**Hand-over note: large heat press for garment printers**

I visited a garment printer with six benches; two dealers want the same thing. They press printed transfers on to shirts, mats and tiles, and their small presses need two goes per sheet. They want a large hand-operated heat press for the bench. We expect to sell 400 a year.

**The work**
- Transfers come on SRA2 sheets, 450 x 640 mm, each pressed in one go.
- Work is up to 12 mm thick.
- Clamp force at least 4.5 kN, even over the sheet and adjustable without tools.
- Pressing heat 150 to 200 C, reached within 20 minutes of switching on.
- The operator sets a time and must be told when it is up.

**The operator**
- One person, about 200 pressings a day, with no more than 250 N of hand force at full pressure.
- It must stay shut with hands off, and stay open by itself.
- Open, it needs 280 mm of clear height at the front edge to lay work.
- If something that holds it open breaks, the hot part must not drop freely.
- Joints that move at every pressing must run without grease, which stains shirts.

**The place**
- Indoor workshop, with lint.
- Each bench bay is 800 mm wide and 900 mm deep, with a shelf 1,000 mm above the bench top.
- The lift trolley takes 90 kg.
- Supply is 230 V single phase, from 32 A IEC 60309 sockets.
- After a heat fault it must shut off by itself below 270 C, and stay off until a fitter has seen to it.

**The maker**
A light steel fabricator. Stamping dies will not pay at this volume.

The designer's answer:

## What the sheet and the bay ask for

An SRA2 sheet with 25 to 30 mm to spare all round gives a working face of 500 x 700 mm. I rate the clamp at 5 kN, or 5,000 / 0.35 m² = 14 kPa. The long side lies across the bay, so that the operator reaches over only 500 mm.

I size the handle for 400 N, as people lean on it.

## Opening, closing and holding

| Choice | Taken | Weighed | Why it loses |
|---|---|---|---|
| Access | Clamshell, hinged behind | Head swung aside on a rear column | It would reach 630 mm from the centreline; the bay has 400 |
| | | Pull-out table | 752 + 500 mm deep, against 900 |
| Closing | Over-centre toggle | Plain lever on the hinge | 250 N x 684 mm / 372 mm gives 0.5 kN |
| Head support | Two arms, 300 mm apart | One central arm | The platen would overhang its outer screws by 286 mm, not 136; deflection grows with the fourth power, about 20 times |
| Balance | Tension springs | Counterweight on 180 mm tails | About 97 N m of head weight (estimate) needs at least 55 kg |

## The toggle

On each side, upright, lever, link and arm form a four-bar chain. The fixed pivots are 192 mm apart. The lever measures 224 mm to the knee and 684 mm to the grip, the link 136 mm. The handle swings 60 degrees and the head opens 31. Locked, the knee lies 1.5 degrees past centre and the lever rests on two M8 stop screws. The spring-back of pad and frame holds it there without a latch.

The head pushes up 372 mm ahead of the arm pivot, and at dead centre the links' line passes 175 mm from that pivot. The links therefore carry 5,000 x 372 / 175 = 10.6 kN, or 2.65 kN each.

- **Links:** 22 x 5 mm. At the eye, 2,650 / (10 x 5) = 53 MPa.
- **Arms:** 40 x 25 x 3 tube in S355. About 100 MPa at the elbow, before counting its gussets, and about the same at the stop screw's hole.
- **Pivot pins:** 11.9 mm, C45. 2,650 N x 7.5 mm on 165 mm³ gives 120 MPa.
- **Lever bars:** four of 25 x 5 mm in S355, bowed round the pressure knobs. 400 N x 474 mm / 4 gives 110 MPa at the knee hole.

Sixteen PTFE-lined bushes carry the linkage without grease. Two cross rods and the grip keep the sides in step.

## A stiff frame

Frame stretch is paid for in hand effort. Each upright is a channel of two 5 mm cheeks with a folded back. The cheeks run on along the rails to the rear table bearer, and a tie bar joins each pair. Pivot holes are reamed after welding, so that left and right lie in line.

## Pressure that follows the work

An M14 x 2 screw with a knob hangs from each arm. It lifts the head 17 mm from the bare-pad setting, and a slit ring clamped on its thread stops it 2 mm below. Its foot turns and rocks 2.8 degrees in an 8 mm spreader plate, so the platen can settle on the work. Each spreader takes 2.5 kN to four screws: 1,250 N x 64 mm gives 58 MPa across its centre hole.

Stainless standoffs carry this load through holes in the cover, so no thin sheet lies in the joint.

## Heat

Two 1,800 W heaters draw 3,600 / 230 = 15.7 A. The 10 mm plate alone weighs 9.5 kg: 9.5 x 0.9 x 180 = 1.5 MJ, or 7 minutes at full power. Ribs and losses add to that.

The set point is limited to 220 C. Two manual-reset cut-outs, in series ahead of both heaters, open at 240 C. The silicone pad stands 260 C for an hour.

## Keeping the head up

Four springs pull on the arms' tails, low in the base. Open, they give 4 x 160 N x 0.167 m = 107 N m against the 97. Draw rods at the front trim them. Two oil dampers, each of 300 N at 0.1 m/s, slow the head both ways.

## Pieces and processes at 400 a year

| Pieces | Material | Process, and what it asks |
|---|---|---|
| Rails, bearers, tie bars, lever tubes | S235 tube | Saw, drill, weld, powder coat; stock sections, vented hollows |
| Arms and legs | S355 tube | The same; one mitre at the elbow |
| Cheeks, links, straps, gussets | S235, 5 mm | Laser; pivot holes cut small, then reamed |
| Lever bars; spreaders | S355, 5 and 8 mm | Laser; the bars bent to one radius |
| Pins and cross rods | C45 | Turn; relief behind each thread |
| Pressure screws | 42CrMo4 | Turn, broach a key socket, zinc plate |
| Platen | Aluminium A356 | Gravity die cast round the heaters; draft, feeding bosses, milled face, PTFE coat |
| Table | Aluminium A356 | Sand cast; ribs, draft, milling stock |
| Cover, control box | DC01, 1.2 mm | Laser, fold, powder coat; box seams welded |
| Pad; blanket | Silicone sponge foam; glass-fibre felt | Cut from sheet |

Bought: lined bushes, dampers, standoffs, knobs, stop rings, feet, buffers, heaters, cut-outs, thermocouple, controller with timer and beeper, relay with heat sink, two-pole 20 A breaker, reed switch, plug and fasteners.

## Order of assembly

1. Weld, ream and coat frame, arms and lever; press in the bushes.
2. Pin the arms, prop them open and fit the dampers.
3. Fit pressure screws, spreaders, stop rings and knobs.
4. Build the head, lay it on blocks, and lower the arms on to its standoffs.
5. Pin on the levers; add grip, links and cross rods.
6. Hook the springs on slack and draw them up.
7. Mount and wire the box.
8. Bolt on the table, glue on the pad with a neutral-curing silicone, then set stops, springs and knobs, and clamp the stop rings.

## Check against the brief

- **SRA2 in one go:** met, 500 x 700 mm.
- **Work 12 mm thick:** met, 17 mm. Thicker boards will not fit.
- **4.5 kN:** rated 5 kN; to be tested.
- **Even pressure:** to be tested. Nothing couples the two knobs, so the operator must turn them alike. One can lead by seven turns before the feet run out of rock.
- **Adjustable without tools:** met, by the knobs.
- **150 to 200 C:** met by the 220 C set point. **20 minutes:** to be tested.
- **Time signal:** met; a reed switch starts the timer on closing, and the controller beeps at the end.
- **250 N at full pressure:** not shown yet; measure it on the first press, before release. A grip 605 mm from the lever's pivot would need 247 to 259 N at 4.9 kN, depending on bush friction. At 684 mm and the rated 5 kN, the worse figure becomes 259 x 5 / 4.9 x 605 / 684 = 234 N. That leaves only 7% for a wrong guess at the friction.
- **Stays shut and open:** by the past-centre knee and 10 N m of spring surplus; to be tested.
- **280 mm at the front:** met, 324 mm, and 323 with the screws right down.
- **No free drop:** with one spring gone, the head should sink on the dampers, and faster if a draw rod breaks and frees two; to be tested. Two gone leave 97 - 53.5 = 43.5 N m, and the dampers take 2 x 300 N x 0.13 m = 78 N m at 0.1 m/s, so the front edge, 622 mm from the pivot, would come down at about 0.27 m/s. Dampers of half the force would let it reach 0.5 m/s. The effort of a brisk closing is to be tested.
- **No grease:** met in the linkage. Damper eyes, spring hooks and the screws' feet run dry, steel on steel; their wear at 200 pressings a day is to be tested.
- **200 pressings a day:** fatigue is still to be worked out. Each pressing puts about 100 MPa on the arms' welds at the elbow and the stop screw's hole; their life must be calculated before release, and the buyer asked for the years of service.
- **Heat fault below 270 C:** cut-outs open at 240 C and stay open. One in each heater's own line would leave the other heater on; in series, either shuts off both. That they open, and the overshoot, are to be tested. They are rated 20 A, as a supply 10% high draws 15.7 x 1.1 = 17.3 A. That a 240 C type carries this is still to be confirmed with its maker.
- **Bay:** met. 716 mm wide of 800, about 752 deep of 900 (800 with the cord's loop), 947 high of 1,000 when open. The handle makes it about 820 deep as it comes down (870 with the cord's loop).
- **90 kg:** met, 79 kg, and about 81 with cord and wiring.
- **Supply:** met, 15.7 A through a 32 A plug.
- **Lint:** open. The control box's sixteen 4 mm vents have no filter in the model; one must be chosen, and the box's warmth checked with it clogged.
- **400 a year without stamping dies:** met; sheet parts are laser-cut and folded.

Forcing the handle with the screws wound far down would land the platen on its rear edge and could dish the washers under the screws' feet. The stop ring on each screw therefore ends its downward travel 2 mm below the bare-pad setting, which still lets the knobs follow the pad as it settles; 12 mm work, with the 2.3 mm of squeeze, then tilts the feet by atan(16.3 / 372) = 2.5 degrees, within their 2.8. One misuse remains: a board over 13 mm thick, forced in with the screws right down, can still overrun the feet. The instructions must say to set pressure from light to firm, and whether the washers stand such an overrun, or need more play, must be worked out before release.

The release of the model that follows waits until its handle, dampers, cut-outs and stop rings are tested, the arms' fatigue life and the washers' overrun are worked out, and a filter for the vents is chosen.

design.py (build123d, millimetres) builds the pieces and their assembly, and ends with product, the parts list, where each made piece names the folder of its shop programs. Its other words: bodies: what moves as one, the first standing still; joins: how the copies of a body hold; joints: a tree, each at 0 in the pose drawn; after: joints that move first; holds_by: the pair that keeps a setting, or hand, or load; stops: copies that meet at the end of a range; loops: pins that close a linkage; springs: their two ends; cables: drawn only; order: each copy with the way it comes from, and how far; show: about six seconds of the product at work; beside: lies by the product; carries: the load of its use; yearly: how many are made in a year; spec: the ratings, loads, sizes and flows of such a product. Part 1 of 2:

FILE: design.py
"""Twin-arm clamshell heat press, 500 x 700, standing open. +x is the operator's side."""
from math import acos, atan2, cos, degrees, dist, radians, sin, tan

from build123d import *


# Stock
PLATE = 5
SHEET, BEND_R = 1.2, 1.2
TUBE_W, TUBE_H, WALL, TUBE_R = 40, 25, 3, 4  # arms, levers and bearers
CLEAR = {3: 3.4, 4: 4.5, 5: 5.5, 6: 6.6, 8: 9}  # clearance holes, ISO 273
LOOSE = {4: 5, 6: 7.5}  # in folded sheet
GLAND_HOLE = {12: 12.5, 20: 20.5}  # metric glands, EN 62444
TAP_DRILL = {3: 2.5, 4: 3.3, 5: 4.2, 6: 5, 8: 6.8, 14: 12}
SIDES = (-1, 1)
ARM_Y = 150

# Base
FOOT_D, FOOT_H, FOOT_INSET = 25, 10, 30
RAIL_W, RAIL_H, REAR_X = 25, 50, -463
RAIL_L = 640  # a rail beside each cheek
DECK_Z = FOOT_H + RAIL_H
BEARER_X, BEARER_L, TABLE_BOLT_Y, KEY_HOLE = 150, 550, 250, 15
TIE_Z, BUFFER_D, BUFFER_H, BUFFER_SET = 110, 25, 20, 0.5
INSERT_D, INSERT_TAP, STUD_L = 14, 17, 12  # M8 bushes for stop screws, buffers and feet

# Uprights; points are (x, z)
UPRIGHT_W, FRONT_X, TOP_Z, KINK_Z = 106, -352, 418, 110
CAP_X, CAP_L, BACK_T, NOSE_R = -390, 20, 3, 12
BROW_Z = 406
HEEL_Z = FOOT_H + 10  # the cheeks are lapped on the rails' side walls
TOE_X, TOE_Z, HAUNCH_X, HAUNCH_Z = -BEARER_X - TUBE_W / 2, 80, -250, 180  # each cheek stiffens its rail as far as the table
RAIL_OFFSET, INSIDE_W = (UPRIGHT_W + RAIL_W) / 2, UPRIGHT_W - 2 * PLATE
ARM_PIVOT, LEVER_PIVOT = (-372, 200), (-372, 392)
CHEEK_Y = (UPRIGHT_W - PLATE) / 2
INNER_Y = ARM_Y - UPRIGHT_W / 2
STRAP_W, STRAP_ZS, STRAP_SCREW_Y = 25, (245, 333), 64

# Pivots
PIN_HOLE, PIN_D, ROD_D, PIN_THREAD, PIN_END, PIN_EDGE = 12, 11.9, 11.8, 10, 13, 0.15
PILOT_L, RELIEF_W, RELIEF_D = 1.5, 2.5, 7.8  # the pilot centres the washer on its shoulder
SLEEVE_D, SLEEVE_PLAY, SIDE_PLAY, NIP = 20, 1, 0.5, 0.5
SLEEVE_L = INSIDE_W - 2 * SLEEVE_PLAY
LINER_D, LINER_L = 14, 8  # PTFE-lined bushes, ISO 3547, two in each joint of the linkage

# Arms, with the head level
OPEN = 31
ARM_Z, NOSE_X, LINK_X, STOP_X = 246, 46, -43, -130
LEG_ANGLE = 65
TAIL_L, GUSSET_L, GUSSET_H, GUSSET_Y = 180, 75, 50, 12  # the gussets end behind the cover, so that the raised head can rock
ELBOW_L = (ARM_Z - ARM_PIVOT[1]) / sin(radians(LEG_ANGLE))
ELBOW_X = ARM_PIVOT[0] + ELBOW_L * cos(radians(LEG_ANGLE))
MITRE = TUBE_H / 2 * tan(radians(LEG_ANGLE / 2))
BUSH_D, BUSH_L = 24, 27

# On each arm's tail, measured from the pivot: two springs, a damper and the timer's magnet
SPRING_AT, DAMPER_AT, MAGNET_AT = 170, 130, 100
SPRING_D, SPRING_WIRE, SPRING_COILS, SPRING_Y = 38, 3.5, 54, 26
SPRING_FREE = 222  # between the bars, with no initial tension; the hooks reach on round the bars
YOKE_D, YOKE_L, HOOK_R = 16, 64, 2
YOKE_X, YOKE_Z, DRAW_L = 140, 32, 300  # the draw rod stretches the springs from slack, and trims them
LUG_W, LUG_L, DAMPER_PIN, DAMPER_COLLAR, DAMPER_COLLAR_H = 20, 20, 8, 14, 4
EYE_D, EYE_W, EYE_PLAY, BARREL_D, BARREL_L, PLUNGER_D, PLUNGER_L = 16, 8, 0.3, 15, 134, 6, 125
CLIP_GROOVE, CLIP_T, CLIP_Z, DAMPER_PIN_L = 6, 0.7, DAMPER_COLLAR_H + EYE_W + 2 * EYE_PLAY, 15  # DIN 6799
MAGNET_D, MAGNET_T, SENSOR_GAP = 10, 3, 4

# Lever and links
KNEE_R, LINK_L, LINK_W = 224, 136, 22
LEVER_END = 13
PAST_CENTRE = 1.5  # degrees at the knee when locked, set by the stop screws
BAR_T, BAR_W, BAR_TAIL, BAR_BEND_R, GRIP_X = 5, 25, 40, 10, 474
BOW_XS, BOW_Y = (70, 165, 360), 43  # the bars run straight as far as the locked links lie beside them
BLOCK, BLOCK_DROP = 20, 20
CORE_D, SLEEVE_BORE, GRIP_D, GRIP_L = 20, 19, 30, 2 * (ARM_Y - BAR_T)
FOAM_L = GRIP_L - 2
CORE_TAP = (8, 18, 22)  # thread, tapped, drilled
KNUCKLE_W = TUBE_W + 2 * BAR_T
LINK_Y = KNUCKLE_W / 2 + SIDE_PLAY + PLATE / 2
PIN_L, ROD_L = UPRIGHT_W - NIP, 2 * (ARM_Y + LINK_Y) + PLATE + SIDE_PLAY
DISTANCE_D, DISTANCE_WALL, DISTANCE_L = 16, 1.5, 2 * (ARM_Y - LINK_Y - SIDE_PLAY) - PLATE

# Table
FACE_X, FACE_Y = 500, 700
TABLE_H, TABLE_INSET, TABLE_R = 30, 4, 14
TABLE_T, RIB, DRAFT, ROOT_R, BOSS_D = 8, 9, 2, 3, 24
TABLE_RIB_YS = (-TABLE_BOLT_Y, -85, 85, TABLE_BOLT_Y)
PAD_T, PAD_R = 40, 3
SQUEEZE = 2.3  # at 5 kN the frame gives 0.9, arms, pins and spreaders 0.9 and the pad 0.5
TABLE_Z = DECK_Z + TUBE_H
FACE_Z = TABLE_Z + TABLE_H + PAD_T - SQUEEZE
TABLE_BOLTS = [(i * BEARER_X, j * TABLE_BOLT_Y) for i in SIDES for j in SIDES]

# Head; heights from the working face
PLATEN_R = 8
PLATEN_H, PLATEN_T, FEED_D = 26, 10, 40  # risers and sprue stand on the larger bosses of its back
HEATER_D, TRACK_D, RUN_PITCH, TURN_YS = 8, 18, 80, (70, 275)
TERMINAL_X, TERMINAL_Y, RISE_R, BEAD_Z, TERMINAL_Z = 2.5 * RUN_PITCH, 35, 12, 31, 41
CUTOUTS, CUTOUT_PITCH = [(-160, s * 45) for s in SIDES], 24
PROBE_AT, EARTH_AT, COVER_STUD_AT = (0, 45), (0, -45), (0, -110)
GROWTH = 1.5  # of the hot platen toward each corner, taken up by slots in the cover
SPACER_D, SPACER_WALL, SPACER_L, BLANKET_T = 14, 2.5, 23, 15
STANDOFF_L, STANDOFF_HOLE = 25, 18  # the standoffs pass the cover, which carries no load
COVER_X, COVER_Y, COVER_H, COVER_SHIFT, SEAM = 526, 716, 42, -5, 0.2
HEAD_H = PLATEN_H + SPACER_L + SHEET
CORNER_SCREWS = [(i * 232, j * 330) for i in SIDES for j in SIDES]
SPREADER_X, SPREADER_Y, SPREADER_T = 146, 160, 8
SPREADER_HOLES = [(i * 60, j * 64) for i in SIDES for j in SIDES]
SPREADER_SCREWS = [(x, s * ARM_Y + y) for s in SIDES for x, y in SPREADER_HOLES]
PLATEN_RIB_YS = sorted({y for x, y in SPREADER_SCREWS})
HEAD_GLAND_X, SWIVEL_HOLE = -195, 44
TERMINALS = [(i * TERMINAL_X, j * TERMINAL_Y) for i in SIDES for j in SIDES]

# Pressure screws; heights from the underside of the collar
SCREW_D, SCREW_PITCH, SCREW_L = 14, 2, 89
COLLAR_D, COLLAR_H, NECK_D, NECK_L = 26, 4, 11, 4
SWIVEL_PLAY = 1.4  # between collar and washer the spreader rocks 2.8 degrees; it is drawn against the collar, as it presses
SPIGOT_D, SPIGOT_L, SPIGOT_HOLE = 16, SPREADER_T + SWIVEL_PLAY, 17
FOOT_THREAD, FOOT_THREAD_L, FOOT_RELIEF_D = 12, 18, 9.4
SOCKET, SOCKET_L, SOCKET_PILOT, SOCKET_PILOT_L = 6.1, 6, 6.3, 8  # for a 6 mm hexagon key, ISO 2936
RETAINER_D, RETAINER_T = 37, 3  # wide enough for the open head to hang flat on it
LAND_D, ROCK = 21, 0.3
STUB_L, JAM_GAP = 28, 3
KNOB_D, KNOB_H, HUB_D, HUB_H, LOBES = 60, 14, 26, 16, 8
SPREADER_Z = PLATEN_H + STANDOFF_L
COLLAR_Z = FACE_Z + SPREADER_Z + SPREADER_T
STOP_RING_D, STOP_RING_H, SCREW_DOWN = 30, 11, 2
STOP_RING_Z = ARM_Z + BUSH_L / 2 + SCREW_DOWN - COLLAR_Z  # it lands on the nut bush, with the screw a little below the bare-pad setting

# Control box; its origin is the middle of its lower front edge
BOX_Z, BOX_W, BOX_H, BOX_DEPTH, SLOPE, LEAN = 212, 176, 152, 111, 25, 6
BOX_REAR_H = BOX_H + BOX_DEPTH * tan(radians(SLOPE))
BOX_FLOOR = BOX_DEPTH - BOX_REAR_H * tan(radians(LEAN))
BACK_H = BOX_REAR_H / cos(radians(LEAN))
RETURN, BACK_SCREW_Y, BACK_SCREW_INSET = 20, 65, 13
CONTROLLER, CONTROLLER_CUT, CONTROLLER_DEPTH, CONTROLLER_AT = 72, 68.5, 64, (-44, -11)  # IEC 61554: 68 to 68.7, as coated
BREAKER_L, BREAKER_W, BREAKER_DEPTH, BREAKER_EARS, BREAKER_AT = 45, 36, 48, 46, (-52, 56)
BOX_GLAND_AT = (-52, 79)  # y, z
CORD_AT, SENSOR_LEAD_AT, STUD_AT, BACK_STUD_AT = (-45, -58), (-45, 10), (-55, -24), (65, -15)
SINK_AT, SINK_W, SINK_L, SINK_H, SINK_BASE, SINK_PITCH = (0, -45), 102, 80, 35, 8, 80  # outside, on the back
RELAY_W, RELAY_L, RELAY_PITCH = 45, 58, 47.6
VENT_W, VENT_L, VENT_PITCH, FLOOR_VENTS_AT, BACK_VENTS_AT = 4, 40, 10, (-45, 58), (0, 50)
CLINCH_HOLE = {4: 5.4, 5: 6.4}
PLUG_L = 100
TOP = Pos(0, 0, BOX_H) * Rot(0, SLOPE, 0)
BACK = Pos(-BOX_FLOOR, 0, 0) * Rot(0, -LEAN, 0) * Plane((0, 0, BACK_H / 2), (0, -1, 0), (-1, 0, 0)).location
BACK_SCREWS = [(i * BACK_SCREW_Y, j * (BACK_H / 2 - BACK_SCREW_INSET)) for i in SIDES for j in SIDES]
STRAP_SCREWS = [(s * STRAP_SCREW_Y, z - BOX_Z) for s in SIDES for z in STRAP_ZS]

# Standard fasteners: across, high
HEXAGON = {4: (7, 3.2), 8: (13, 6.8), 10: (16, 8.4), 12: (18, 12)}
THIN_NUT = {12: (18, 6), 20: (30, 10)}
PAN_HEAD = {3: (5.6, 2.4), 4: (8, 3.1), 5: (9.5, 3.7), 6: (12, 4.6)}
LOCK_WASHER_T = {4: 0.5, 5: 0.6, 8: 0.8}
ON_FLOOR = (Align.CENTER, Align.CENTER, Align.MIN)
HANGING = (Align.CENTER, Align.CENTER, Align.MAX)


def spot(place, *point):
    return tuple((place * Pos(*point)).position)


def facing(point, way):
    return Plane(point, z_dir=way).location


def pivot(point, y=0):
    return (point[0], y, point[1])


def dead_centre(link_pin):
    """Slope of the line from the lever's pivot to the link pin."""
    return degrees(atan2(link_pin[2] - LEVER_PIVOT[1], link_pin[0] - LEVER_PIVOT[0]))


# The four-bar chain. Locked, head and handle are level
ARM = Pos(pivot(ARM_PIVOT)) * Rot(0, -OPEN, 0) * Pos(pivot(ARM_PIVOT)).inverse()
SHUT_LEG = Pos(pivot(ARM_PIVOT)) * Rot(0, -LEG_ANGLE, 0)
LEG = ARM * SHUT_LEG
HEAD = ARM * Pos(0, 0, FACE_Z)
LINK_PIN = spot(ARM, LINK_X, 0, ARM_Z)
REACH = dist(LINK_PIN, pivot(LEVER_PIVOT))
RAISED = dead_centre(LINK_PIN) + degrees(acos((KNEE_R**2 + REACH**2 - LINK_L**2) / (2 * KNEE_R * REACH)))
LOCKED = dead_centre((LINK_X, 0, ARM_Z)) - PAST_CENTRE * LINK_L / (KNEE_R + LINK_L)
SWING = RAISED - LOCKED
LEVER = Pos(pivot(LEVER_PIVOT)) * Rot(0, -RAISED, 0)
KNEE = spot(LEVER, KNEE_R, 0, 0)
HANDLE = Pos(KNEE) * Rot(0, -SWING, 0)
LINK = Pos(KNEE) * Rot(0, degrees(atan2(KNEE[2] - LINK_PIN[2], LINK_PIN[0] - KNEE[0])), 0)
KNEE_X, KNEE_Z = LEVER_PIVOT[0] + KNEE_R * cos(radians(LOCKED)), LEVER_PIVOT[1] + KNEE_R * sin(radians(LOCKED))
TAIL_LEAN = radians(LEG_ANGLE + OPEN - 90)
DOME_X = ARM_PIVOT[0] + (ARM_PIVOT[1] - TIE_Z) * tan(TAIL_LEAN) + (TUBE_H / 2 + BUFFER_D / 2 - BUFFER_SET) / cos(TAIL_LEAN)
TIE_X = DOME_X + BUFFER_H - BUFFER_D / 2
SPRING_BAR, YOKE = Vector(spot(LEG, -SPRING_AT, 0, -(TUBE_H + YOKE_D) / 2)), Vector(YOKE_X, 0, YOKE_Z)
PULL = (YOKE - SPRING_BAR).normalized()
SPRING_FROM, SPRING_TO = SPRING_BAR + PULL * (YOKE_D + SPRING_WIRE) / 2, YOKE - PULL * (YOKE_D + SPRING_WIRE) / 2
SPRING_L = (SPRING_TO - SPRING_FROM).length
DAMPER_FROM, DAMPER_TO = Vector(TOE_X - LUG_L, 0, DECK_Z + TUBE_H / 2), Vector(spot(LEG, -DAMPER_AT, 0, 0))
SENSOR_AT = spot(SHUT_LEG, -MAGNET_AT, 0, 0)[::2]
BOX = Pos(FRONT_X - PLATE, 0, BOX_Z)


# ---- Frame

def tube(start, end, width=TUBE_W, height=TUBE_H):
    """A length of rectangular tube along x."""
    with BuildPart() as length:
        with BuildSketch(Plane.YZ.offset(start)):
            RectangleRounded(width, height, TUBE_R)
            offset(amount=-WALL, mode=Mode.SUBTRACT)
        extrude(amount=end - start)
    return length.part


def ring(d, bore, length, align=ON_FLOOR):
    with BuildPart() as piece:
        Cylinder(d / 2, length, align=align)
        Hole(bore / 2)
    return piece.part


def tapped_hole(thread, tapped, drilled):
    with BuildPart() as room:
        Cylinder(thread / 2, tapped, align=HANGING)
        Cylinder(TAP_DRILL[thread] / 2, drilled, align=HANGING)
    return room.part


def make_rail():
    with BuildPart() as rail:
        add(tube(0, RAIL_L, RAIL_W, RAIL_H))
        with Locations(*[facing((x, 0, -RAIL_H / 2), (0, 0, -1)) for x in (FOOT_INSET, RAIL_L - FOOT_INSET)]):
            Hole(INSERT_D / 2, 2 * WALL)  # for the feet's bushes; vents in the inner rails
    return rail.part


def make_bearer():
    with BuildPart() as bearer:
        add(tube(-BEARER_L / 2, BEARER_L / 2))
        with GridLocations(2 * TABLE_BOLT_Y, 0, 2, 1):
            Hole(CLEAR[8] / 2)
            Cylinder(KEY_HOLE / 2, TUBE_H, align=HANGING, mode=Mode.SUBTRACT)  # the screw's head passes the lower wall
    return bearer.part


def make_end_plate():
    with BuildPart() as plate:
        Box(PLATE, 2 * (ARM_Y + RAIL_OFFSET) + RAIL_W, RAIL_H)
        fillet(plate.edges().filter_by(Axis.X), TUBE_R)
        with Locations(*[facing((0, s * ARM_Y, YOKE_Z - DECK_Z + RAIL_H / 2), (1, 0, 0)) for s in SIDES]):
            Hole(CLEAR[8] / 2)  # for the draw rods
    return plate.part


def make_tie_bar():
    """Ties an upright's cheeks, and carries the buffer that stops the arm's tail when the press is open."""
    with BuildPart() as bar:
        add(tube(-INSIDE_W / 2, INSIDE_W / 2))
        Hole(INSERT_D / 2)
    return bar.part


def make_threaded_bush():
    with BuildPart() as bush:
        Cylinder(INSERT_D / 2, TUBE_H, align=HANGING)
        add(tapped_hole(8, INSERT_TAP, TUBE_H), mode=Mode.SUBTRACT)
    return bush.part


def make_cheek():
    with BuildPart() as cheek:
        with BuildSketch(Plane.XZ) as outline:
            Polygon((REAR_X, HEEL_Z), (TOE_X, HEEL_Z), (TOE_X, TOE_Z), (HAUNCH_X, TOE_Z), (FRONT_X, HAUNCH_Z), (FRONT_X, BROW_Z),
                    (CAP_X + CAP_L, TOP_Z), (CAP_X, TOP_Z), (REAR_X, KINK_Z), align=None)
            fillet([outline.vertices().sort_by_distance((x, z, 0))[0] for x, z in ((HAUNCH_X, TOE_Z), (FRONT_X, HAUNCH_Z))], NOSE_R)
            fillet(outline.vertices().sort_by_distance((FRONT_X, BROW_Z, 0))[0], NOSE_R)
            fillet(outline.vertices().sort_by_distance((CAP_X, TOP_Z, 0))[0], 2 * BACK_T)
            with Locations(ARM_PIVOT, LEVER_PIVOT):
                Circle(PIN_HOLE / 2, mode=Mode.SUBTRACT)
        extrude(amount=PLATE / 2, both=True)
    return cheek.part


def make_sensor_cheek():
    with BuildPart() as cheek:
        add(make_cheek())
        with Locations(facing(pivot(SENSOR_AT), (0, 1, 0))):
            Hole(GLAND_HOLE[12] / 2)  # M12 reed switch
    return cheek.part


def make_upright_back():
    """Closes the upright behind, and is folded over as its cap."""
    with BuildPart() as back:
        with BuildSketch(Plane.XZ):
            with BuildLine():
                FilletPolyline((REAR_X, DECK_Z), (REAR_X, KINK_Z), (CAP_X, TOP_Z), (CAP_X + CAP_L, TOP_Z), radius=2 * BACK_T)
                offset(amount=BACK_T, side=Side.RIGHT)
            make_face()
        extrude(amount=INSIDE_W / 2, both=True)
    return back.part


def make_strap():
    with BuildPart() as strap:
        with BuildSketch(Plane.YZ):
            Rectangle(2 * INNER_Y, STRAP_W)
            with GridLocations(2 * STRAP_SCREW_Y, 0, 2, 1):
                Circle(CLEAR[6] / 2, mode=Mode.SUBTRACT)
        extrude(amount=PLATE)
    return strap.part


def make_damper_lug():
    with BuildPart() as lug:
        with BuildSketch(Plane.XZ):
            Rectangle(LUG_W, LUG_L, align=(Align.CENTER, Align.MAX))
            with Locations((0, -LUG_L)):
                Circle(LUG_W / 2)
                Circle(DAMPER_PIN / 2, mode=Mode.SUBTRACT)
        extrude(amount=PLATE / 2, both=True)
    return lug.part


def make_damper_pin():
    """Its origin lies under the collar, where it is welded on."""
    with BuildPart() as pin:
        Cylinder((DAMPER_PIN - 0.1) / 2, PLATE, align=HANGING)
        Cylinder((DAMPER_PIN - 0.1) / 2, DAMPER_PIN_L, align=ON_FLOOR)
        chamfer(pin.edges().sort_by(Axis.Z)[-1], 0.3)
        Cylinder(DAMPER_COLLAR / 2, DAMPER_COLLAR_H, align=ON_FLOOR)
        with Locations((0, 0, CLIP_Z)):
            add(ring(DAMPER_COLLAR, CLIP_GROOVE, CLIP_T + 0.05), mode=Mode.SUBTRACT)
    return pin.part


def make_spring_bar():
    """The springs' hooks turn in its two round grooves."""
    with BuildPart() as bar:
        Cylinder(YOKE_D / 2, YOKE_L)
        with Locations(*[(0, 0, s * SPRING_Y) for s in SIDES]):
            Torus(YOKE_D / 2, HOOK_R, mode=Mode.SUBTRACT)
    return bar.part


def make_spring_yoke():
    with BuildPart() as yoke:
        add(make_spring_bar())
        with Locations(Rot(0, 90, 0)):
            Hole(4)  # M8
    return yoke.part


def make_spring():
    return ring(SPRING_D, SPRING_D - 2 * SPRING_WIRE, SPRING_L)


# ---- Arms, lever and links

def make_arm():
    """Its origin lies on the pressure screw."""
    with BuildPart() as arm:
        add(tube(ELBOW_X - 2 * MITRE, NOSE_X))
        split(bisect_by=Plane.YZ.offset(ELBOW_X).rotated((0, -LEG_ANGLE / 2, 0)))
        Hole(BUSH_D / 2)
        with Locations((STOP_X, 0)):
            Hole(INSERT_D / 2)
        with Locations(facing((LINK_X, 0, 0), (0, 1, 0))):
            Hole(SLEEVE_D / 2)
    return arm.part


def make_arm_leg():
    """Its origin lies on the lower pivot; the tail below it takes springs and damper."""
    with BuildPart() as leg:
        add(tube(-TAIL_L, ELBOW_L + 2 * MITRE))
        split(bisect_by=Plane.YZ.offset(ELBOW_L).rotated((0, LEG_ANGLE / 2, 0)), keep=Keep.BOTTOM)
        with Locations(Rot(90, 0, 0)):
            Hole(SLEEVE_D / 2)
        with Locations(facing((-DAMPER_AT, TUBE_W / 2, 0), (0, 1, 0))):
            Hole(DAMPER_PIN / 2, 2 * WALL)
    return leg.part


def make_gusset():
    """Its origin lies in the crook of the elbow."""
    with BuildPart() as gusset:
        with BuildSketch(Plane.XZ) as outline:
            Polygon((0, 0), (-GUSSET_H * cos(radians(LEG_ANGLE)), -GUSSET_H * sin(radians(LEG_ANGLE))), (GUSSET_L, 0), align=None)
            chamfer(outline.vertices(), 6)
        extrude(amount=PLATE / 2, both=True)
    return gusset.part


def make_pivot_sleeve():
    return ring(SLEEVE_D, LINER_D, SLEEVE_L, Align.CENTER)

def make_link_sleeve():
    return ring(SLEEVE_D, LINER_D, KNUCKLE_W, Align.CENTER)


def make_nut_bush():
    with BuildPart() as bush:
        Cylinder(BUSH_D / 2, BUSH_L)
        chamfer(bush.edges().filter_by(GeomType.CIRCLE).sort_by(Axis.Z)[-1], 0.5)
        Hole(SCREW_D / 2)  # M14
    return bush.part


def make_lever_tube():
    with BuildPart() as lever:
        add(tube(-LEVER_END, KNEE_R + LEVER_END))
        with Locations(Rot(90, 0, 0)):
            Hole(SLEEVE_D / 2)
        with Locations(facing((KNEE_R, 0, 0), (0, 1, 0))):
            Hole(LINER_D / 2)
    return lever.part

def make_lever_bar():
    """From the knee to the grip, bowed round the knob. Turned over, it is the other bar of the pair."""
    with BuildPart() as bar:
        with BuildSketch():
            with BuildLine():
                FilletPolyline((-BAR_TAIL, KNUCKLE_W / 2 - BAR_T / 2), (BOW_XS[0], KNUCKLE_W / 2 - BAR_T / 2), (BOW_XS[1], BOW_Y),
                               (BOW_XS[2], BAR_T / 2), (GRIP_X + BAR_W, BAR_T / 2), radius=BAR_BEND_R + BAR_T / 2)
            trace(line_width=BAR_T)
        extrude(amount=BAR_W, both=True)
        with BuildSketch(Plane.XZ):
            with Locations(((GRIP_X + (BAR_W / 2 - BAR_TAIL)) / 2, 0)):
                SlotCenterToCenter(GRIP_X + BAR_TAIL - BAR_W / 2, BAR_W)
            Circle(LINER_D / 2, mode=Mode.SUBTRACT)
            with Locations((GRIP_X, 0)):
                Circle(CLEAR[8] / 2, mode=Mode.SUBTRACT)
        extrude(amount=2 * BOW_Y, both=True, mode=Mode.INTERSECT)
    return bar.part


def make_stop_block():
    with BuildPart() as block:
        Box(BLOCK, TUBE_W, BLOCK, align=ON_FLOOR)
    return block.part


def make_grip_core():
    with BuildPart() as core:
        Cylinder(CORE_D / 2, GRIP_L)
        chamfer(core.edges().filter_by(GeomType.CIRCLE), 1)
        with Locations(*[facing((0, 0, s * GRIP_L / 2), (0, 0, s)) for s in SIDES]):
            add(tapped_hole(*CORE_TAP), mode=Mode.SUBTRACT)
    return core.part


def make_grip_sleeve():
    return ring(GRIP_D, SLEEVE_BORE, FOAM_L, Align.CENTER)


def make_link():
    with BuildPart() as link:
        with BuildSketch(Plane.XZ):
            with Locations((LINK_L / 2, 0)):
                SlotCenterToCenter(LINK_L, LINK_W)
            with Locations((0, 0), (LINK_L, 0)):
                Circle(PIN_HOLE / 2, mode=Mode.SUBTRACT)
        extrude(amount=PLATE / 2, both=True)
    return link.part


def threaded_end(shoulder, way, d, relief, length):
    """Half outline, from a shoulder to the axis: the washer's pilot, a relief and the thread."""
    steps = [(d, 0), (d, PILOT_L), (relief, PILOT_L), (relief, PILOT_L + RELIEF_W), (d, PILOT_L + RELIEF_W), (d, length - 1), (d - 2, length), (0, length)]
    return [(across / 2, shoulder + way * along) for across, along in steps]


def shouldered_pin(d, length):
    """Both ends M10. The cap nuts are run up to the shoulders at 5 N m, and clamp nothing that turns."""
    with BuildPart() as pin:
        with BuildSketch(Plane.XZ) as half:
            Polygon((0, 0), (d / 2, 0), (d / 2, length / 2 - PIN_EDGE), (d / 2 - PIN_EDGE, length / 2),
                    *threaded_end(length / 2, 1, PIN_THREAD, RELIEF_D, PIN_END), align=None)
            mirror(half.sketch_local, about=Plane.XZ)
        revolve(axis=Axis.Z)
    return pin.part


def make_pivot_pin():
    """A little shorter than the upright is wide: the washers nip the cheeks and hold it still, so that the bushes take the wear."""
    return shouldered_pin(PIN_D, PIN_L)


def make_cross_rod():
    """It turns with the links, in the lined bushes."""
    return shouldered_pin(ROD_D, ROD_L)


def make_distance_tube():
    return ring(DISTANCE_D, DISTANCE_D - 2 * DISTANCE_WALL, DISTANCE_L, Align.CENTER)


def make_pressure_screw():
    """M14, with a thrust collar, a spigot that turns and rocks in the spreader, M12 below it, and M10 for the knob.
    A key in the socket of its foot holds it while lock nut, jam nut and knob are drawn tight."""
    with BuildPart() as screw:
        with BuildSketch(Plane.XZ):
            end = SCREW_L + STUB_L
            Polygon(*threaded_end(-SPIGOT_L, -1, FOOT_THREAD, FOOT_RELIEF_D, FOOT_THREAD_L)[::-1],
                    (SPIGOT_D / 2 - 0.3, -SPIGOT_L), (SPIGOT_D / 2, 0.3 - SPIGOT_L), (SPIGOT_D / 2, 0), (LAND_D / 2, 0),
                    (COLLAR_D / 2, ROCK), (COLLAR_D / 2, COLLAR_H - 1), (COLLAR_D / 2 - 1, COLLAR_H), (NECK_D / 2, COLLAR_H), (NECK_D / 2, COLLAR_H + NECK_L),
                    (SCREW_D / 2, COLLAR_H + NECK_L), (SCREW_D / 2, SCREW_L - 1.5), (SCREW_D / 2 - 1.5, SCREW_L),
                    (RELIEF_D / 2, SCREW_L), (RELIEF_D / 2, SCREW_L + RELIEF_W), (PIN_THREAD / 2, SCREW_L + RELIEF_W),
                    (PIN_THREAD / 2, end - 1), (PIN_THREAD / 2 - 1, end), (0, end), align=None)
        revolve(axis=Axis.Z)
        with Locations((0, 0, -SPIGOT_L - FOOT_THREAD_L)):
            Cylinder(SOCKET_PILOT / 2, SOCKET_PILOT_L, align=ON_FLOOR, mode=Mode.SUBTRACT)
            add(hexagon(SOCKET, SOCKET_L), mode=Mode.SUBTRACT)
    return screw.part


def make_spreader():
    with BuildPart() as spreader:
        with BuildSketch():
            RectangleRounded(SPREADER_X, SPREADER_Y, 2)
            Circle(SPIGOT_HOLE / 2, mode=Mode.SUBTRACT)
            with Locations(*SPREADER_HOLES):
                Circle(CLEAR[8] / 2, mode=Mode.SUBTRACT)
        extrude(amount=SPREADER_T)
    return spreader.part


# ---- Head and table

def heater_run():
    """One heater's serpentine, level with the back of the plate."""
    inner, outer = TURN_YS
    with BuildLine(Plane.XY.offset(PLATEN_T)) as run:
        for k in range(6):
            x = k * RUN_PITCH - TERMINAL_X
            Line((x, TERMINAL_Y + RISE_R if k in (0, 5) else inner), (x, outer))
            if k < 5:
                CenterArc((x + RUN_PITCH / 2, inner if k % 2 else outer), RUN_PITCH / 2, 180 * (k % 2), 180)
    return run.wire()


def along_run(d):
    with BuildPart() as swept:
        with BuildSketch(Plane((-TERMINAL_X, TERMINAL_Y + RISE_R, PLATEN_T), z_dir=(0, 1, 0))):
            Circle(d / 2)
        sweep(path=heater_run())
    return swept.part


def heater_end():
    """The sheath's upright end, whose last 4 mm are a ceramic bead, and its M4 terminal."""
    with BuildPart() as end:
        with Locations((0, 0, PLATEN_T + RISE_R)):
            Cylinder(HEATER_D / 2, BEAD_Z - PLATEN_T - RISE_R, align=ON_FLOOR)
            Cylinder(2, TERMINAL_Z - PLATEN_T - RISE_R, align=ON_FLOOR)
    return end.part


def make_heater():
    with BuildPart() as heater:
        add(along_run(HEATER_D))
        for x in (-TERMINAL_X, TERMINAL_X):
            with BuildSketch(Plane((x, TERMINAL_Y, PLATEN_T + RISE_R))):
                Circle(HEATER_D / 2)
            revolve(axis=Axis((x, TERMINAL_Y + RISE_R, PLATEN_T + RISE_R), (1, 0, 0)), revolution_arc=90)
            with Locations((x, TERMINAL_Y)):
                add(heater_end())
    return heater.part


def ribbed_plate(size, corner, height, thickness, rib_xs, rib_ys, bosses, boss_d):
    """A drafted casting with its face at z = 0; rim, ribs and bosses stand on its back."""
    with BuildPart() as plate:
        with BuildSketch():
            RectangleRounded(*size, corner)
        extrude(amount=height, taper=DRAFT)
        with BuildSketch(Plane.XY.offset(height)) as pockets:
            Rectangle(size[0] - 2 * RIB, size[1] - 2 * RIB)
            with Locations(*[Pos(0, y) for y in rib_ys], *[Pos(x, 0) * Rot(0, 0, 90) for x in rib_xs]):
                Rectangle(max(size), RIB, mode=Mode.SUBTRACT)
            fillet(pockets.vertices(), 3 * ROOT_R)
        extrude(amount=thickness - height, taper=DRAFT, mode=Mode.SUBTRACT)
        fillet(plate.edges().filter_by_position(Axis.Z, thickness, thickness + 0.01), ROOT_R)
        with BuildSketch(Plane.XY.offset(thickness)):
            with Locations(*bosses):
                Circle(boss_d / 2)
        extrude(amount=height - thickness, taper=DRAFT)
    return plate.part


def platen_casting(height=PLATEN_H):
    with BuildPart() as casting:
        add(ribbed_plate((FACE_X, FACE_Y), PLATEN_R, height, PLATEN_T, [], PLATEN_RIB_YS, [(0, 0), *SPREADER_SCREWS], FEED_D))
        with BuildSketch(Plane.XY.offset(PLATEN_T)):
            with Locations(PROBE_AT, EARTH_AT):
                Circle(BOSS_D / 2)
            with Locations(*CUTOUTS):
                SlotCenterToCenter(CUTOUT_PITCH, TRACK_D + 2, rotation=90)
            with Locations(*CORNER_SCREWS):
                RectangleRounded(BOSS_D + 6, BOSS_D + 10, 2 * ROOT_R)
        extrude(amount=height - PLATEN_T, taper=DRAFT)
        with BuildSketch(Plane.XY.offset(PLATEN_T)):
            with Locations(*[(x, y * (1 + RISE_R / 2 / TERMINAL_Y)) for x, y in TERMINALS]):
                SlotCenterToCenter(RISE_R, BOSS_D, rotation=90)
        extrude(amount=RISE_R + 2, taper=DRAFT)
        with Locations(Rot(0, 0, 0), Rot(0, 0, 180)):
            add(along_run(TRACK_D))
    return casting.part


PLATEN_TAPS = [(8, 14, 18, SPREADER_SCREWS), (6, 15, 18, CORNER_SCREWS), (6, 10, 14, [PROBE_AT]), (4, 10, 13, [EARTH_AT]),
               (3, 8, 11, [(x, y + s * CUTOUT_PITCH / 2) for x, y in CUTOUTS for s in SIDES])]  # thread, tapped, drilled, places
TABLE_TAPS = [(8, 17, 21, TABLE_BOLTS)]


def tapped(casting, height, taps):
    with BuildPart() as piece:
        add(casting)
        for thread, depth, drilled, places in taps:
            with Locations(*[(x, y, height) for x, y in places]):
                add(tapped_hole(thread, depth, drilled), mode=Mode.SUBTRACT)
    return piece.part


def make_platen():
    """Aluminium, gravity die cast round its two heaters."""
    with BuildPart() as platen:
        add(tapped(platen_casting(), PLATEN_H, PLATEN_TAPS))
        with Locations(Rot(0, 0, 0), Rot(0, 0, 180)):
            add(make_heater(), mode=Mode.SUBTRACT)
    return platen.part


def table_casting(height=TABLE_H):
    size = (FACE_X - 2 * TABLE_INSET, FACE_Y - 2 * TABLE_INSET)
    return ribbed_plate(size, TABLE_R, height, TABLE_T, (-BEARER_X, BEARER_X), TABLE_RIB_YS, TABLE_BOLTS, BOSS_D)


def make_table():
    return tapped(table_casting(), TABLE_H, TABLE_TAPS)


def make_pad():
    with BuildPart() as pad:
        with BuildSketch():
            RectangleRounded(FACE_X, FACE_Y, PAD_R)
        extrude(amount=PAD_T)
    return pad.part


def make_spacer():
    """Stainless, so that little heat reaches the cover."""
    return ring(SPACER_D, SPACER_D - 2 * SPACER_WALL, SPACER_L)


def make_blanket():
    with BuildPart() as blanket:
        with BuildSketch():
            RectangleRounded(FACE_X + 10, FACE_Y + 10, 3)
            with Locations(*SPREADER_SCREWS, *CORNER_SCREWS):
                Circle((SPACER_D - 0.5) / 2, mode=Mode.SUBTRACT)
            with Locations(PROBE_AT, EARTH_AT, COVER_STUD_AT, *TERMINALS):
                Circle(10, mode=Mode.SUBTRACT)
            with GridLocations(0, 2 * ARM_Y, 1, 2):
                Circle(HEXAGON[12][0] * 0.75, mode=Mode.SUBTRACT)  # the pressure screws' nuts
            with Locations(*CUTOUTS):
                RectangleRounded(34, 36, 6, mode=Mode.SUBTRACT)
            with Locations((HEAD_GLAND_X + 20, 0)):
                SlotCenterToCenter(40, 36, mode=Mode.SUBTRACT)  # the leads rise here
        extrude(amount=BLANKET_T)
    return blanket.part


def channel(width, depth, length):
    """Sheet folded to a U, with its web on z = 0 and its legs below; it runs along y."""
    with BuildPart() as folded:
        with BuildSketch(Plane.XZ):
            with Locations((0, -depth)):
                RectangleRounded(width, 2 * depth, BEND_R + SHEET)
                RectangleRounded(width - 2 * SHEET, 2 * (depth - SHEET), BEND_R, mode=Mode.SUBTRACT)
                Rectangle(width, depth, align=(Align.CENTER, Align.MAX), mode=Mode.SUBTRACT)
        extrude(amount=length / 2, both=True)
    return folded.part


def make_cover():
    fold = BEND_R + SHEET
    with BuildPart() as cover:
        for width, length, turn in ((COVER_X, COVER_Y, 0), (COVER_Y, COVER_X, 90)):
            with Locations(Pos(COVER_SHIFT, 0) * Rot(0, 0, turn)):
                add(channel(width, COVER_H, length - 2 * fold))
                with Locations(*[(s * (width - SHEET) / 2, 0, -fold - SHEET) for s in SIDES]):
                    Box(SHEET, length - 2 * (SHEET + SEAM), COVER_H - fold - SHEET, align=HANGING)
        for d, places in ((STANDOFF_HOLE, SPREADER_SCREWS), (SWIVEL_HOLE, [(0, s * ARM_Y) for s in SIDES]),
                          (GLAND_HOLE[20], [(HEAD_GLAND_X, 0)]), (4, [COVER_STUD_AT])):
            with Locations(*places):
                Hole(d / 2)
        with BuildSketch():
            with Locations(*[Pos(x, y) * Rot(0, 0, degrees(atan2(y, x))) * Pos(GROWTH / 2, 0) for x, y in CORNER_SCREWS]):
                SlotCenterToCenter(GROWTH, LOOSE[6])
        extrude(amount=-SHEET, mode=Mode.SUBTRACT)
    return cover.part


# ---- Control box

def make_box():
    """One blank: the front, with top, floor and sides folded back, and two returns for the back. The sides' four seams are welded and dressed."""
    fold = BEND_R + SHEET
    outline = [(0, 0), (0, BOX_H), (-BOX_DEPTH, BOX_REAR_H), (-BOX_FLOOR, 0)]
    with BuildPart() as box:
        with BuildSketch(Plane.XZ) as section:
            Polygon(*outline, align=None)
            fillet(section.vertices(), fold)
            offset(amount=-SHEET, mode=Mode.SUBTRACT)
        extrude(amount=BOX_W / 2 - SHEET - SEAM, both=True)
        with Locations(BACK):
            Box(BOX_W, BACK_H - 2 * RETURN, 4 * SHEET, mode=Mode.SUBTRACT)
        for s in SIDES:  # corner reliefs
            with Locations((0, s * BOX_W / 2, BOX_H - SHEET)):
                Box(2 * (fold + SHEET), 2 * fold, BOX_H, align=HANGING, mode=Mode.SUBTRACT)
            with Locations(TOP * Pos(0, s * BOX_W / 2)):
                Box(2 * (fold + SHEET), 2 * fold, 2 * fold, mode=Mode.SUBTRACT)
        with Locations(Plane((0, 0, BOX_H / 2), (0, 1, 0), (1, 0, 0))):
            add(channel(BOX_W, 2 * fold, BOX_H - 2 * (fold + SHEET)))
        with BuildSketch(*[Plane.XZ.offset(s * (BOX_W - SHEET) / 2) for s in SIDES]) as sides:
            Polygon(*outline, align=None)
            fillet(sides.vertices(), fold)
            split(bisect_by=Plane.YZ.offset(-fold - SHEET), keep=Keep.BOTTOM)
        extrude(amount=SHEET / 2, both=True)
        with BuildSketch(Plane(TOP)):
            with Locations(CONTROLLER_AT):
                Rectangle(CONTROLLER_CUT, CONTROLLER_CUT)
            with Locations(BREAKER_AT):
                Rectangle(BREAKER_L + 1, BREAKER_W + 1)
                with GridLocations(0, BREAKER_EARS, 1, 2):
                    Circle(CLEAR[3] / 2)
        with BuildSketch(Plane.YZ):
            with Locations(*STRAP_SCREWS):
                Circle(CLINCH_HOLE[5] / 2)
            with Locations(BOX_GLAND_AT):
                Circle(GLAND_HOLE[20] / 2)
        with BuildSketch(Plane(BACK)):
            with Locations(*BACK_SCREWS):
                Circle(CLINCH_HOLE[4] / 2)
        with BuildSketch():
            for place, d in ((CORD_AT, GLAND_HOLE[20]), (SENSOR_LEAD_AT, GLAND_HOLE[12]), (STUD_AT, 4)):  # M4 earth stud
                with Locations(place):
                    Circle(d / 2)
            with Locations(FLOOR_VENTS_AT), GridLocations(0, VENT_PITCH, 1, 4):
                SlotOverall(VENT_L, VENT_W)
        extrude(amount=2 * SHEET, both=True, mode=Mode.SUBTRACT)
    return box.part


def make_box_back():
    with BuildPart() as back:
        with BuildSketch():
            RectangleRounded(BOX_W, BACK_H - 2 * BEND_R - 2, 2)
            with Locations(*BACK_SCREWS):
                Circle(LOOSE[4] / 2, mode=Mode.SUBTRACT)
            with Locations(BACK_STUD_AT):
                Circle(2, mode=Mode.SUBTRACT)  # M4 earth stud
            with Locations(SINK_AT):
                RectangleRounded(RELAY_W + 4, RELAY_L + 4, 2, mode=Mode.SUBTRACT)
                with GridLocations(SINK_PITCH, 0, 2, 1):
                    Circle(CLEAR[4] / 2, mode=Mode.SUBTRACT)
            with Locations(BACK_VENTS_AT), GridLocations(VENT_PITCH, 0, 12, 1):
                SlotOverall(VENT_L, VENT_W, rotation=90, mode=Mode.SUBTRACT)
        extrude(amount=SHEET)
    return back.part


# ---- Bought pieces

def hexagon(across, height):
    with BuildPart() as prism:
        with BuildSketch():
            RegularPolygon(across / 2, 6, major_radius=False)
        extrude(amount=height)
    return prism.part


def make_nut(d, across, height):
    with BuildPart() as nut:
        add(hexagon(across, height))
        Hole(d / 2)
    return nut.part


def make_cap_nut(d, across, dome):
    with BuildPart() as nut:
        add(hexagon(across, 0.8 * d))
        Cylinder(dome / 2, 2 * d - dome / 2, align=ON_FLOOR)
        with Locations((0, 0, 2 * d - dome / 2)):
            Sphere(dome / 2, arc_size1=0, align=ON_FLOOR)
        Cylinder(d / 2, 1.2 * d, align=ON_FLOOR, mode=Mode.SUBTRACT)
    return nut.part


def make_pan_screw(d, length):
    across, height = PAN_HEAD[d]
    with BuildPart() as screw:
        Cylinder(across / 2, height, align=ON_FLOOR)
        fillet(screw.edges().sort_by(Axis.Z)[-1], height / 2)
        Cylinder(d / 2, length, align=HANGING)
        with Locations(*[Pos(0, 0, height) * Rot(0, 0, turn) for turn in (0, 90)]):
            Box(across / 2, d / 6, height / 2, align=HANGING, mode=Mode.SUBTRACT)
    return screw.part


def make_socket_screw(length, across=13, height=8, round_off=0.8, key=6, d=8):
    """An M8 cap head, unless other sizes are given."""
    with BuildPart() as screw:
        Cylinder(across / 2, height, align=ON_FLOOR)
        fillet(screw.edges().sort_by(Axis.Z)[-1], round_off)
        Cylinder(d / 2, length, align=HANGING)
        with Locations((0, 0, height / 2)):
            add(hexagon(key, height), mode=Mode.SUBTRACT)
    return screw.part


def make_stop_screw():
    with BuildPart() as screw:
        add(hexagon(13, 5.3))
        Cylinder(4, 25, align=HANGING)
    return screw.part


def make_draw_rod():
    with BuildPart() as rod:
        Cylinder(4, DRAW_L, align=HANGING)
    return rod.part


def make_standoff():
    with BuildPart() as standoff:
        add(hexagon(13, STANDOFF_L))
        Cylinder(4, STUD_L, align=HANGING)
        with Locations((0, 0, STANDOFF_L)):
            Hole(4, 15)  # M8
    return standoff.part


def make_clip():
    with BuildPart() as clip:
        with BuildSketch():
            Circle(CLIP_GROOVE)
            Circle(CLIP_GROOVE / 2, mode=Mode.SUBTRACT)
            Rectangle(CLIP_GROOVE, 5.3, align=(Align.MIN, Align.CENTER), mode=Mode.SUBTRACT)
        extrude(amount=CLIP_T)
    return clip.part


def damper_half(d, start, length):
    """An eye about x, and what runs from it along z."""
    with BuildPart() as half:
        Cylinder(PLUNGER_D / 2, start, align=ON_FLOOR)
        with Locations((0, 0, start)):
            Cylinder(d / 2, length - start, align=ON_FLOOR)
        with Locations(Rot(0, 90, 0)):
            Cylinder(EYE_D / 2, EYE_W)
            Hole(DAMPER_PIN / 2)
    return half.part


def make_damper():
    with BuildPart() as barrel:
        add(damper_half(BARREL_D, 12, BARREL_L))
        with Locations((0, 0, BARREL_L)):
            Hole(PLUNGER_D / 2 + 0.05, 100)
    return barrel.part


def make_damper_rod():
    return damper_half(PLUNGER_D, 12, PLUNGER_L)


def make_magnet():
    with BuildPart() as magnet:
        Cylinder(MAGNET_D / 2, MAGNET_T, align=ON_FLOOR)
    return magnet.part


def make_clinch_nut(d, across):
    with BuildPart() as nut:
        Cylinder(across / 2, 2, align=ON_FLOOR)
        Cylinder(CLINCH_HOLE[d] / 2, 0.9, align=HANGING)
        Hole(d / 2)
    return nut.part


def make_earth_stud():
    """Self-clinching: its ribbed head is pressed flush into the sheet's outer face."""
    with BuildPart() as stud:
        Cylinder(2, 12, align=ON_FLOOR)
    return stud.part

def make_stop_ring():
    """Slit, and clamped on the pressure screw's thread by its own small screw."""
    with BuildPart() as stop:
        add(ring(STOP_RING_D, SCREW_D, STOP_RING_H))
        Box(STOP_RING_D, 1.5, STOP_RING_H, align=(Align.MIN, Align.CENTER, Align.MIN), mode=Mode.SUBTRACT)
        with Locations(Pos((STOP_RING_D + SCREW_D) / 4, 0, STOP_RING_H / 2) * Rot(90, 0, 0)):
            Cylinder(2, 12)
    return stop.part


def make_knob():
    with BuildPart() as knob:
        with BuildSketch(Plane.XY.offset(HUB_H)) as lobes:
            Circle(KNOB_D / 2)
            with PolarLocations(KNOB_D / 2 + 4, LOBES):
                Circle(7, mode=Mode.SUBTRACT)
            fillet(lobes.vertices(), 3)
        extrude(amount=KNOB_H)
        fillet(knob.edges().group_by(Axis.Z)[-1], 2)
        Cylinder(HUB_D / 2, HUB_H, align=ON_FLOOR)
        Cylinder(PIN_THREAD / 2, 20, align=ON_FLOOR, mode=Mode.SUBTRACT)
    return knob.part

def make_arm_plug():
    with BuildPart() as plug:
        with BuildSketch(Plane.YZ):
            RectangleRounded(TUBE_W, TUBE_H, TUBE_R)
        extrude(amount=4)
        fillet(plug.edges().group_by(Axis.X)[-1], 1.5)
        with BuildSketch(Plane.YZ):
            RectangleRounded(TUBE_W - 2 * WALL, TUBE_H - 2 * WALL, TUBE_R - WALL)
            Rectangle(TUBE_W - 2 * WALL - 4, TUBE_H - 2 * WALL - 4, mode=Mode.SUBTRACT)
        extrude(amount=-12)
    return plug.part


def make_foot():
    with BuildPart() as foot:
        Cone(FOOT_D / 2 - 2, FOOT_D / 2, FOOT_H, align=HANGING)
        Cylinder(4, STUD_L, align=ON_FLOOR)
    return foot.part


def make_buffer():
    with BuildPart() as buffer:
        Cylinder(BUFFER_D / 2, BUFFER_H - BUFFER_D / 2, align=ON_FLOOR)
        with Locations((0, 0, BUFFER_H - BUFFER_D / 2)):
            Sphere(BUFFER_D / 2, arc_size1=0, align=ON_FLOOR)
        Cylinder(4, STUD_L, align=HANGING)
    return buffer.part


def make_gland(thread, across, cap_d, height, bore, reach=8):
    with BuildPart() as gland:
        add(hexagon(across, 3.5))
        Cylinder(thread / 2, reach, align=HANGING)
        Cylinder(thread / 2, height, align=ON_FLOOR)
        with Locations((0, 0, 5.5)):
            Cylinder(cap_d / 2, height - 5.5, align=ON_FLOOR)
        fillet(gland.edges().sort_by(Axis.Z)[-1], 2.5)
        Hole(bore / 2)
    return gland.part


def make_cutout():
    with BuildPart() as cutout:
        with BuildSketch():
            SlotCenterToCenter(CUTOUT_PITCH, 7, rotation=90)
            with GridLocations(0, CUTOUT_PITCH, 1, 2):
                Circle(CLEAR[3] / 2, mode=Mode.SUBTRACT)
        extrude(amount=1)
        Cylinder(8, 12, align=ON_FLOOR)
        Cylinder(2, 16, align=ON_FLOOR)  # reset button
        with Locations((0, 0, 12)):
            with GridLocations(18, 0, 2, 1):
                Box(10, 6.3, 0.8, align=ON_FLOOR)  # 6.3 tabs
    return cutout.part


def make_thermocouple():
    with BuildPart() as probe:
        add(hexagon(10, 5))
        Cylinder(3, 8, align=HANGING)
        Cylinder(2, 16, align=ON_FLOOR)
    return probe.part


def make_reed_switch():
    with BuildPart() as switch:
        Cylinder(6, 55, align=ON_FLOOR)
    return switch.part


CONTROLLER_TERMINALS = [(x, y, -CONTROLLER_DEPTH - 4) for x in (-18, 18) for y in (-18, -6, 6, 18)]
BREAKER_TERMINALS = [(x, y, -BREAKER_DEPTH - 4) for x in (-18, 18) for y in (-9, 9)]
RELAY_TERMINALS = [(x, y, 26) for y in (-22, 22) for x in (-14, 14)]


def terminal_posts(places, align):
    with BuildPart() as posts:
        with Locations(*places):
            Cylinder(3, 4, align=align)
    return posts.part


def make_controller():
    """Snaps into its cut-out; display and four keys on the bezel."""
    body, catch = CONTROLLER_CUT - 0.9, SHEET + 0.3
    with BuildPart() as unit:
        with BuildSketch():
            RectangleRounded(CONTROLLER, CONTROLLER, 2)
        extrude(amount=4)
        with Locations((-10, 0, 4)):
            Box(30, 50, 1, mode=Mode.SUBTRACT)
        with Locations((19, 0, 4)), GridLocations(0, 13, 1, 4):
            Cylinder(4, 1)
        Box(body, body, CONTROLLER_DEPTH, align=HANGING)
        with BuildSketch(Plane.XZ):
            Polygon((-body / 2 - 1.1, -catch), (-body / 2, -8), (body / 2, -8), (body / 2 + 1.1, -catch), align=None)
        extrude(amount=6, both=True)
        with Locations(*[(s * (body / 2 - 2.5), 0, 0) for s in SIDES]):
            Box(2, 30, 20, align=HANGING, mode=Mode.SUBTRACT)  # the catches' room
        add(terminal_posts(CONTROLLER_TERMINALS, ON_FLOOR))
    return unit.part


def make_breaker():
    with BuildPart() as breaker:
        with Locations((0, 0, -SHEET)):
            Box(BREAKER_L + 8, BREAKER_W, BREAKER_DEPTH - SHEET, align=HANGING)
            Box(BREAKER_L, BREAKER_W, 6, align=ON_FLOOR)
            Box(10, BREAKER_EARS + 8, 6, align=HANGING)
            with GridLocations(0, BREAKER_EARS, 1, 2):
                Hole(1.5)  # M3
        with Locations(Rot(90, 0, 0)):
            Cylinder(7.2, 26.4, mode=Mode.SUBTRACT)
            Cylinder(1.6, 32.4, mode=Mode.SUBTRACT)
        add(terminal_posts(BREAKER_TERMINALS, ON_FLOOR))
    return breaker.part


def make_breaker_lever():
    with BuildPart() as lever:
        with Locations(Rot(90, 0, 0)):
            Cylinder(7, 26)
            Cylinder(1.5, 32)
        Box(5, 26, 15, align=ON_FLOOR)
    return lever.part


SINK_TAPS = [p for s in SIDES for p in ((s * SINK_PITCH / 2, 0), (0, s * RELAY_PITCH / 2))]


def make_heat_sink():
    with BuildPart() as sink:
        Box(SINK_W, SINK_L, SINK_H, align=ON_FLOOR)
        with Locations((0, 0, SINK_BASE)), GridLocations(10, 0, 10, 1):
            Box(8, SINK_L, SINK_H, align=ON_FLOOR, mode=Mode.SUBTRACT)
        with Locations(*SINK_TAPS):
            Cylinder(2, SINK_BASE, align=ON_FLOOR, mode=Mode.SUBTRACT)  # M4
    return sink.part


def make_relay():
    with BuildPart() as relay:
        Box(RELAY_W, RELAY_L, 22, align=ON_FLOOR)
        with Locations((0, 0, 4)), GridLocations(0, RELAY_PITCH + 2, 1, 2):
            Box(11, 13, 18, align=ON_FLOOR, mode=Mode.SUBTRACT)
        with GridLocations(0, RELAY_PITCH, 1, 2):
            Hole(CLEAR[4] / 2)
        add(terminal_posts(RELAY_TERMINALS, HANGING))
    return relay.part


def make_mains_plug():
    """IEC 60309, 32 A, two poles and earth."""
    with BuildPart() as plug:
        add(ring(57, 50, 45, HANGING))
        Cylinder(31, 40, align=ON_FLOOR)
        with Locations((0, 0, 40)):
            Cone(31, 15, PLUG_L - 40, align=ON_FLOOR)
        with PolarLocations(12.5, 3):
            Cylinder(3, 44, align=HANGING)
    return plug.part


# ---- Places

ACROSS = Rot(-90, 0, 0)
ARMS = [Pos(0, s * ARM_Y, 0) for s in SIDES]
LINK_YS = dict(enumerate([s * ARM_Y + k * LINK_Y for s in SIDES for k in SIDES], 1))
ARM_TUBE = ARM * Pos(0, 0, ARM_Z)
SCREW = ARM * Pos(0, 0, COLLAR_Z)
PIVOTS = [pivot(p, s * ARM_Y) for p in (ARM_PIVOT, LEVER_PIVOT) for s in SIDES]
PIN_SEATS = [facing((x, y + s * UPRIGHT_W / 2, z), (0, s, 0)) for x, y, z in PIVOTS for s in SIDES]
ROD_SEATS = [facing((x, s * ROD_L / 2, z), (0, s, 0)) for x, y, z in (KNEE, LINK_PIN) for s in SIDES]
CUTOUT_PLACES = [HEAD * Pos(x, y, PLATEN_H) for x, y in CUTOUTS]
HEAD_GLAND = HEAD * Pos(HEAD_GLAND_X, 0, HEAD_H)
BOX_GLAND = BOX * facing((0, *BOX_GLAND_AT), (1, 0, 0))
CORD_GLAND, SENSOR_GLAND = [BOX * Pos(p) * Rot(180, 0, 0) for p in (CORD_AT, SENSOR_LEAD_AT)]
BEHIND = Pos(0, 0, -SHEET) * Rot(180, 0, 0)
CONTROLLER_PLACE, BREAKER_PLACE = BOX * TOP * Pos(CONTROLLER_AT), BOX * TOP * Pos(BREAKER_AT)
SINK = BOX * BACK * Pos(*SINK_AT, SHEET)
RELAY = SINK * Rot(180, 0, 0)
SINK_SEATS = [SINK * Pos(s * SINK_PITCH / 2, 0, 0) * BEHIND for s in SIDES]
STUDS = [BOX * Pos(STUD_AT), BOX * BACK * Pos(*BACK_STUD_AT, SHEET) * Rot(180, 0, 0), HEAD * Pos(*COVER_STUD_AT, HEAD_H) * Rot(180, 0, 0)]
FEET = [(REAR_X + x, s * (ARM_Y + RAIL_OFFSET), FOOT_H) for s in SIDES for x in (FOOT_INSET, RAIL_L - FOOT_INSET)]
BUFFER_SEATS = [facing((TIE_X, s * ARM_Y, TIE_Z), (-1, 0, 0)) for s in SIDES]
STOP_SEATS = [side * ARM_TUBE * Pos(STOP_X, 0, TUBE_H / 2) for side in ARMS]
SENSOR = facing(pivot(SENSOR_AT, ARM_Y - TUBE_W / 2 - MAGNET_T - SENSOR_GAP), (0, -1, 0))
SPRINGS = [side * Pos(0, s * SPRING_Y, 0) for side in ARMS for s in SIDES]
DRAW_SEATS = [facing((REAR_X + RAIL_L + PLATE, s * ARM_Y, YOKE_Z), (1, 0, 0)) for s in SIDES]
DAMPER_PINS = [side * Pos(p) * Pos(0, TUBE_W / 2, 0) * ACROSS for p in (DAMPER_FROM, DAMPER_TO) for side in ARMS]
DAMPERS = [side * Pos(0, TUBE_W / 2 + DAMPER_COLLAR_H + EYE_PLAY + EYE_W / 2, 0) for side in ARMS]
KNUCKLES = [(KNEE, KNUCKLE_W), (LINK_PIN, KNUCKLE_W), (pivot(ARM_PIVOT), SLEEVE_L), (pivot(LEVER_PIVOT), SLEEVE_L)]
LINER_SEATS = [side * Pos(p) * facing((0, s * width / 2, 0), (0, -s, 0)) for p, width in KNUCKLES for side in ARMS for s in SIDES]
PLUG = Pos(REAR_X + PLUG_L, 2 * ARM_Y, 31) * Rot(0, -90, 0)
THROW = 30  # of the breaker's lever, each way
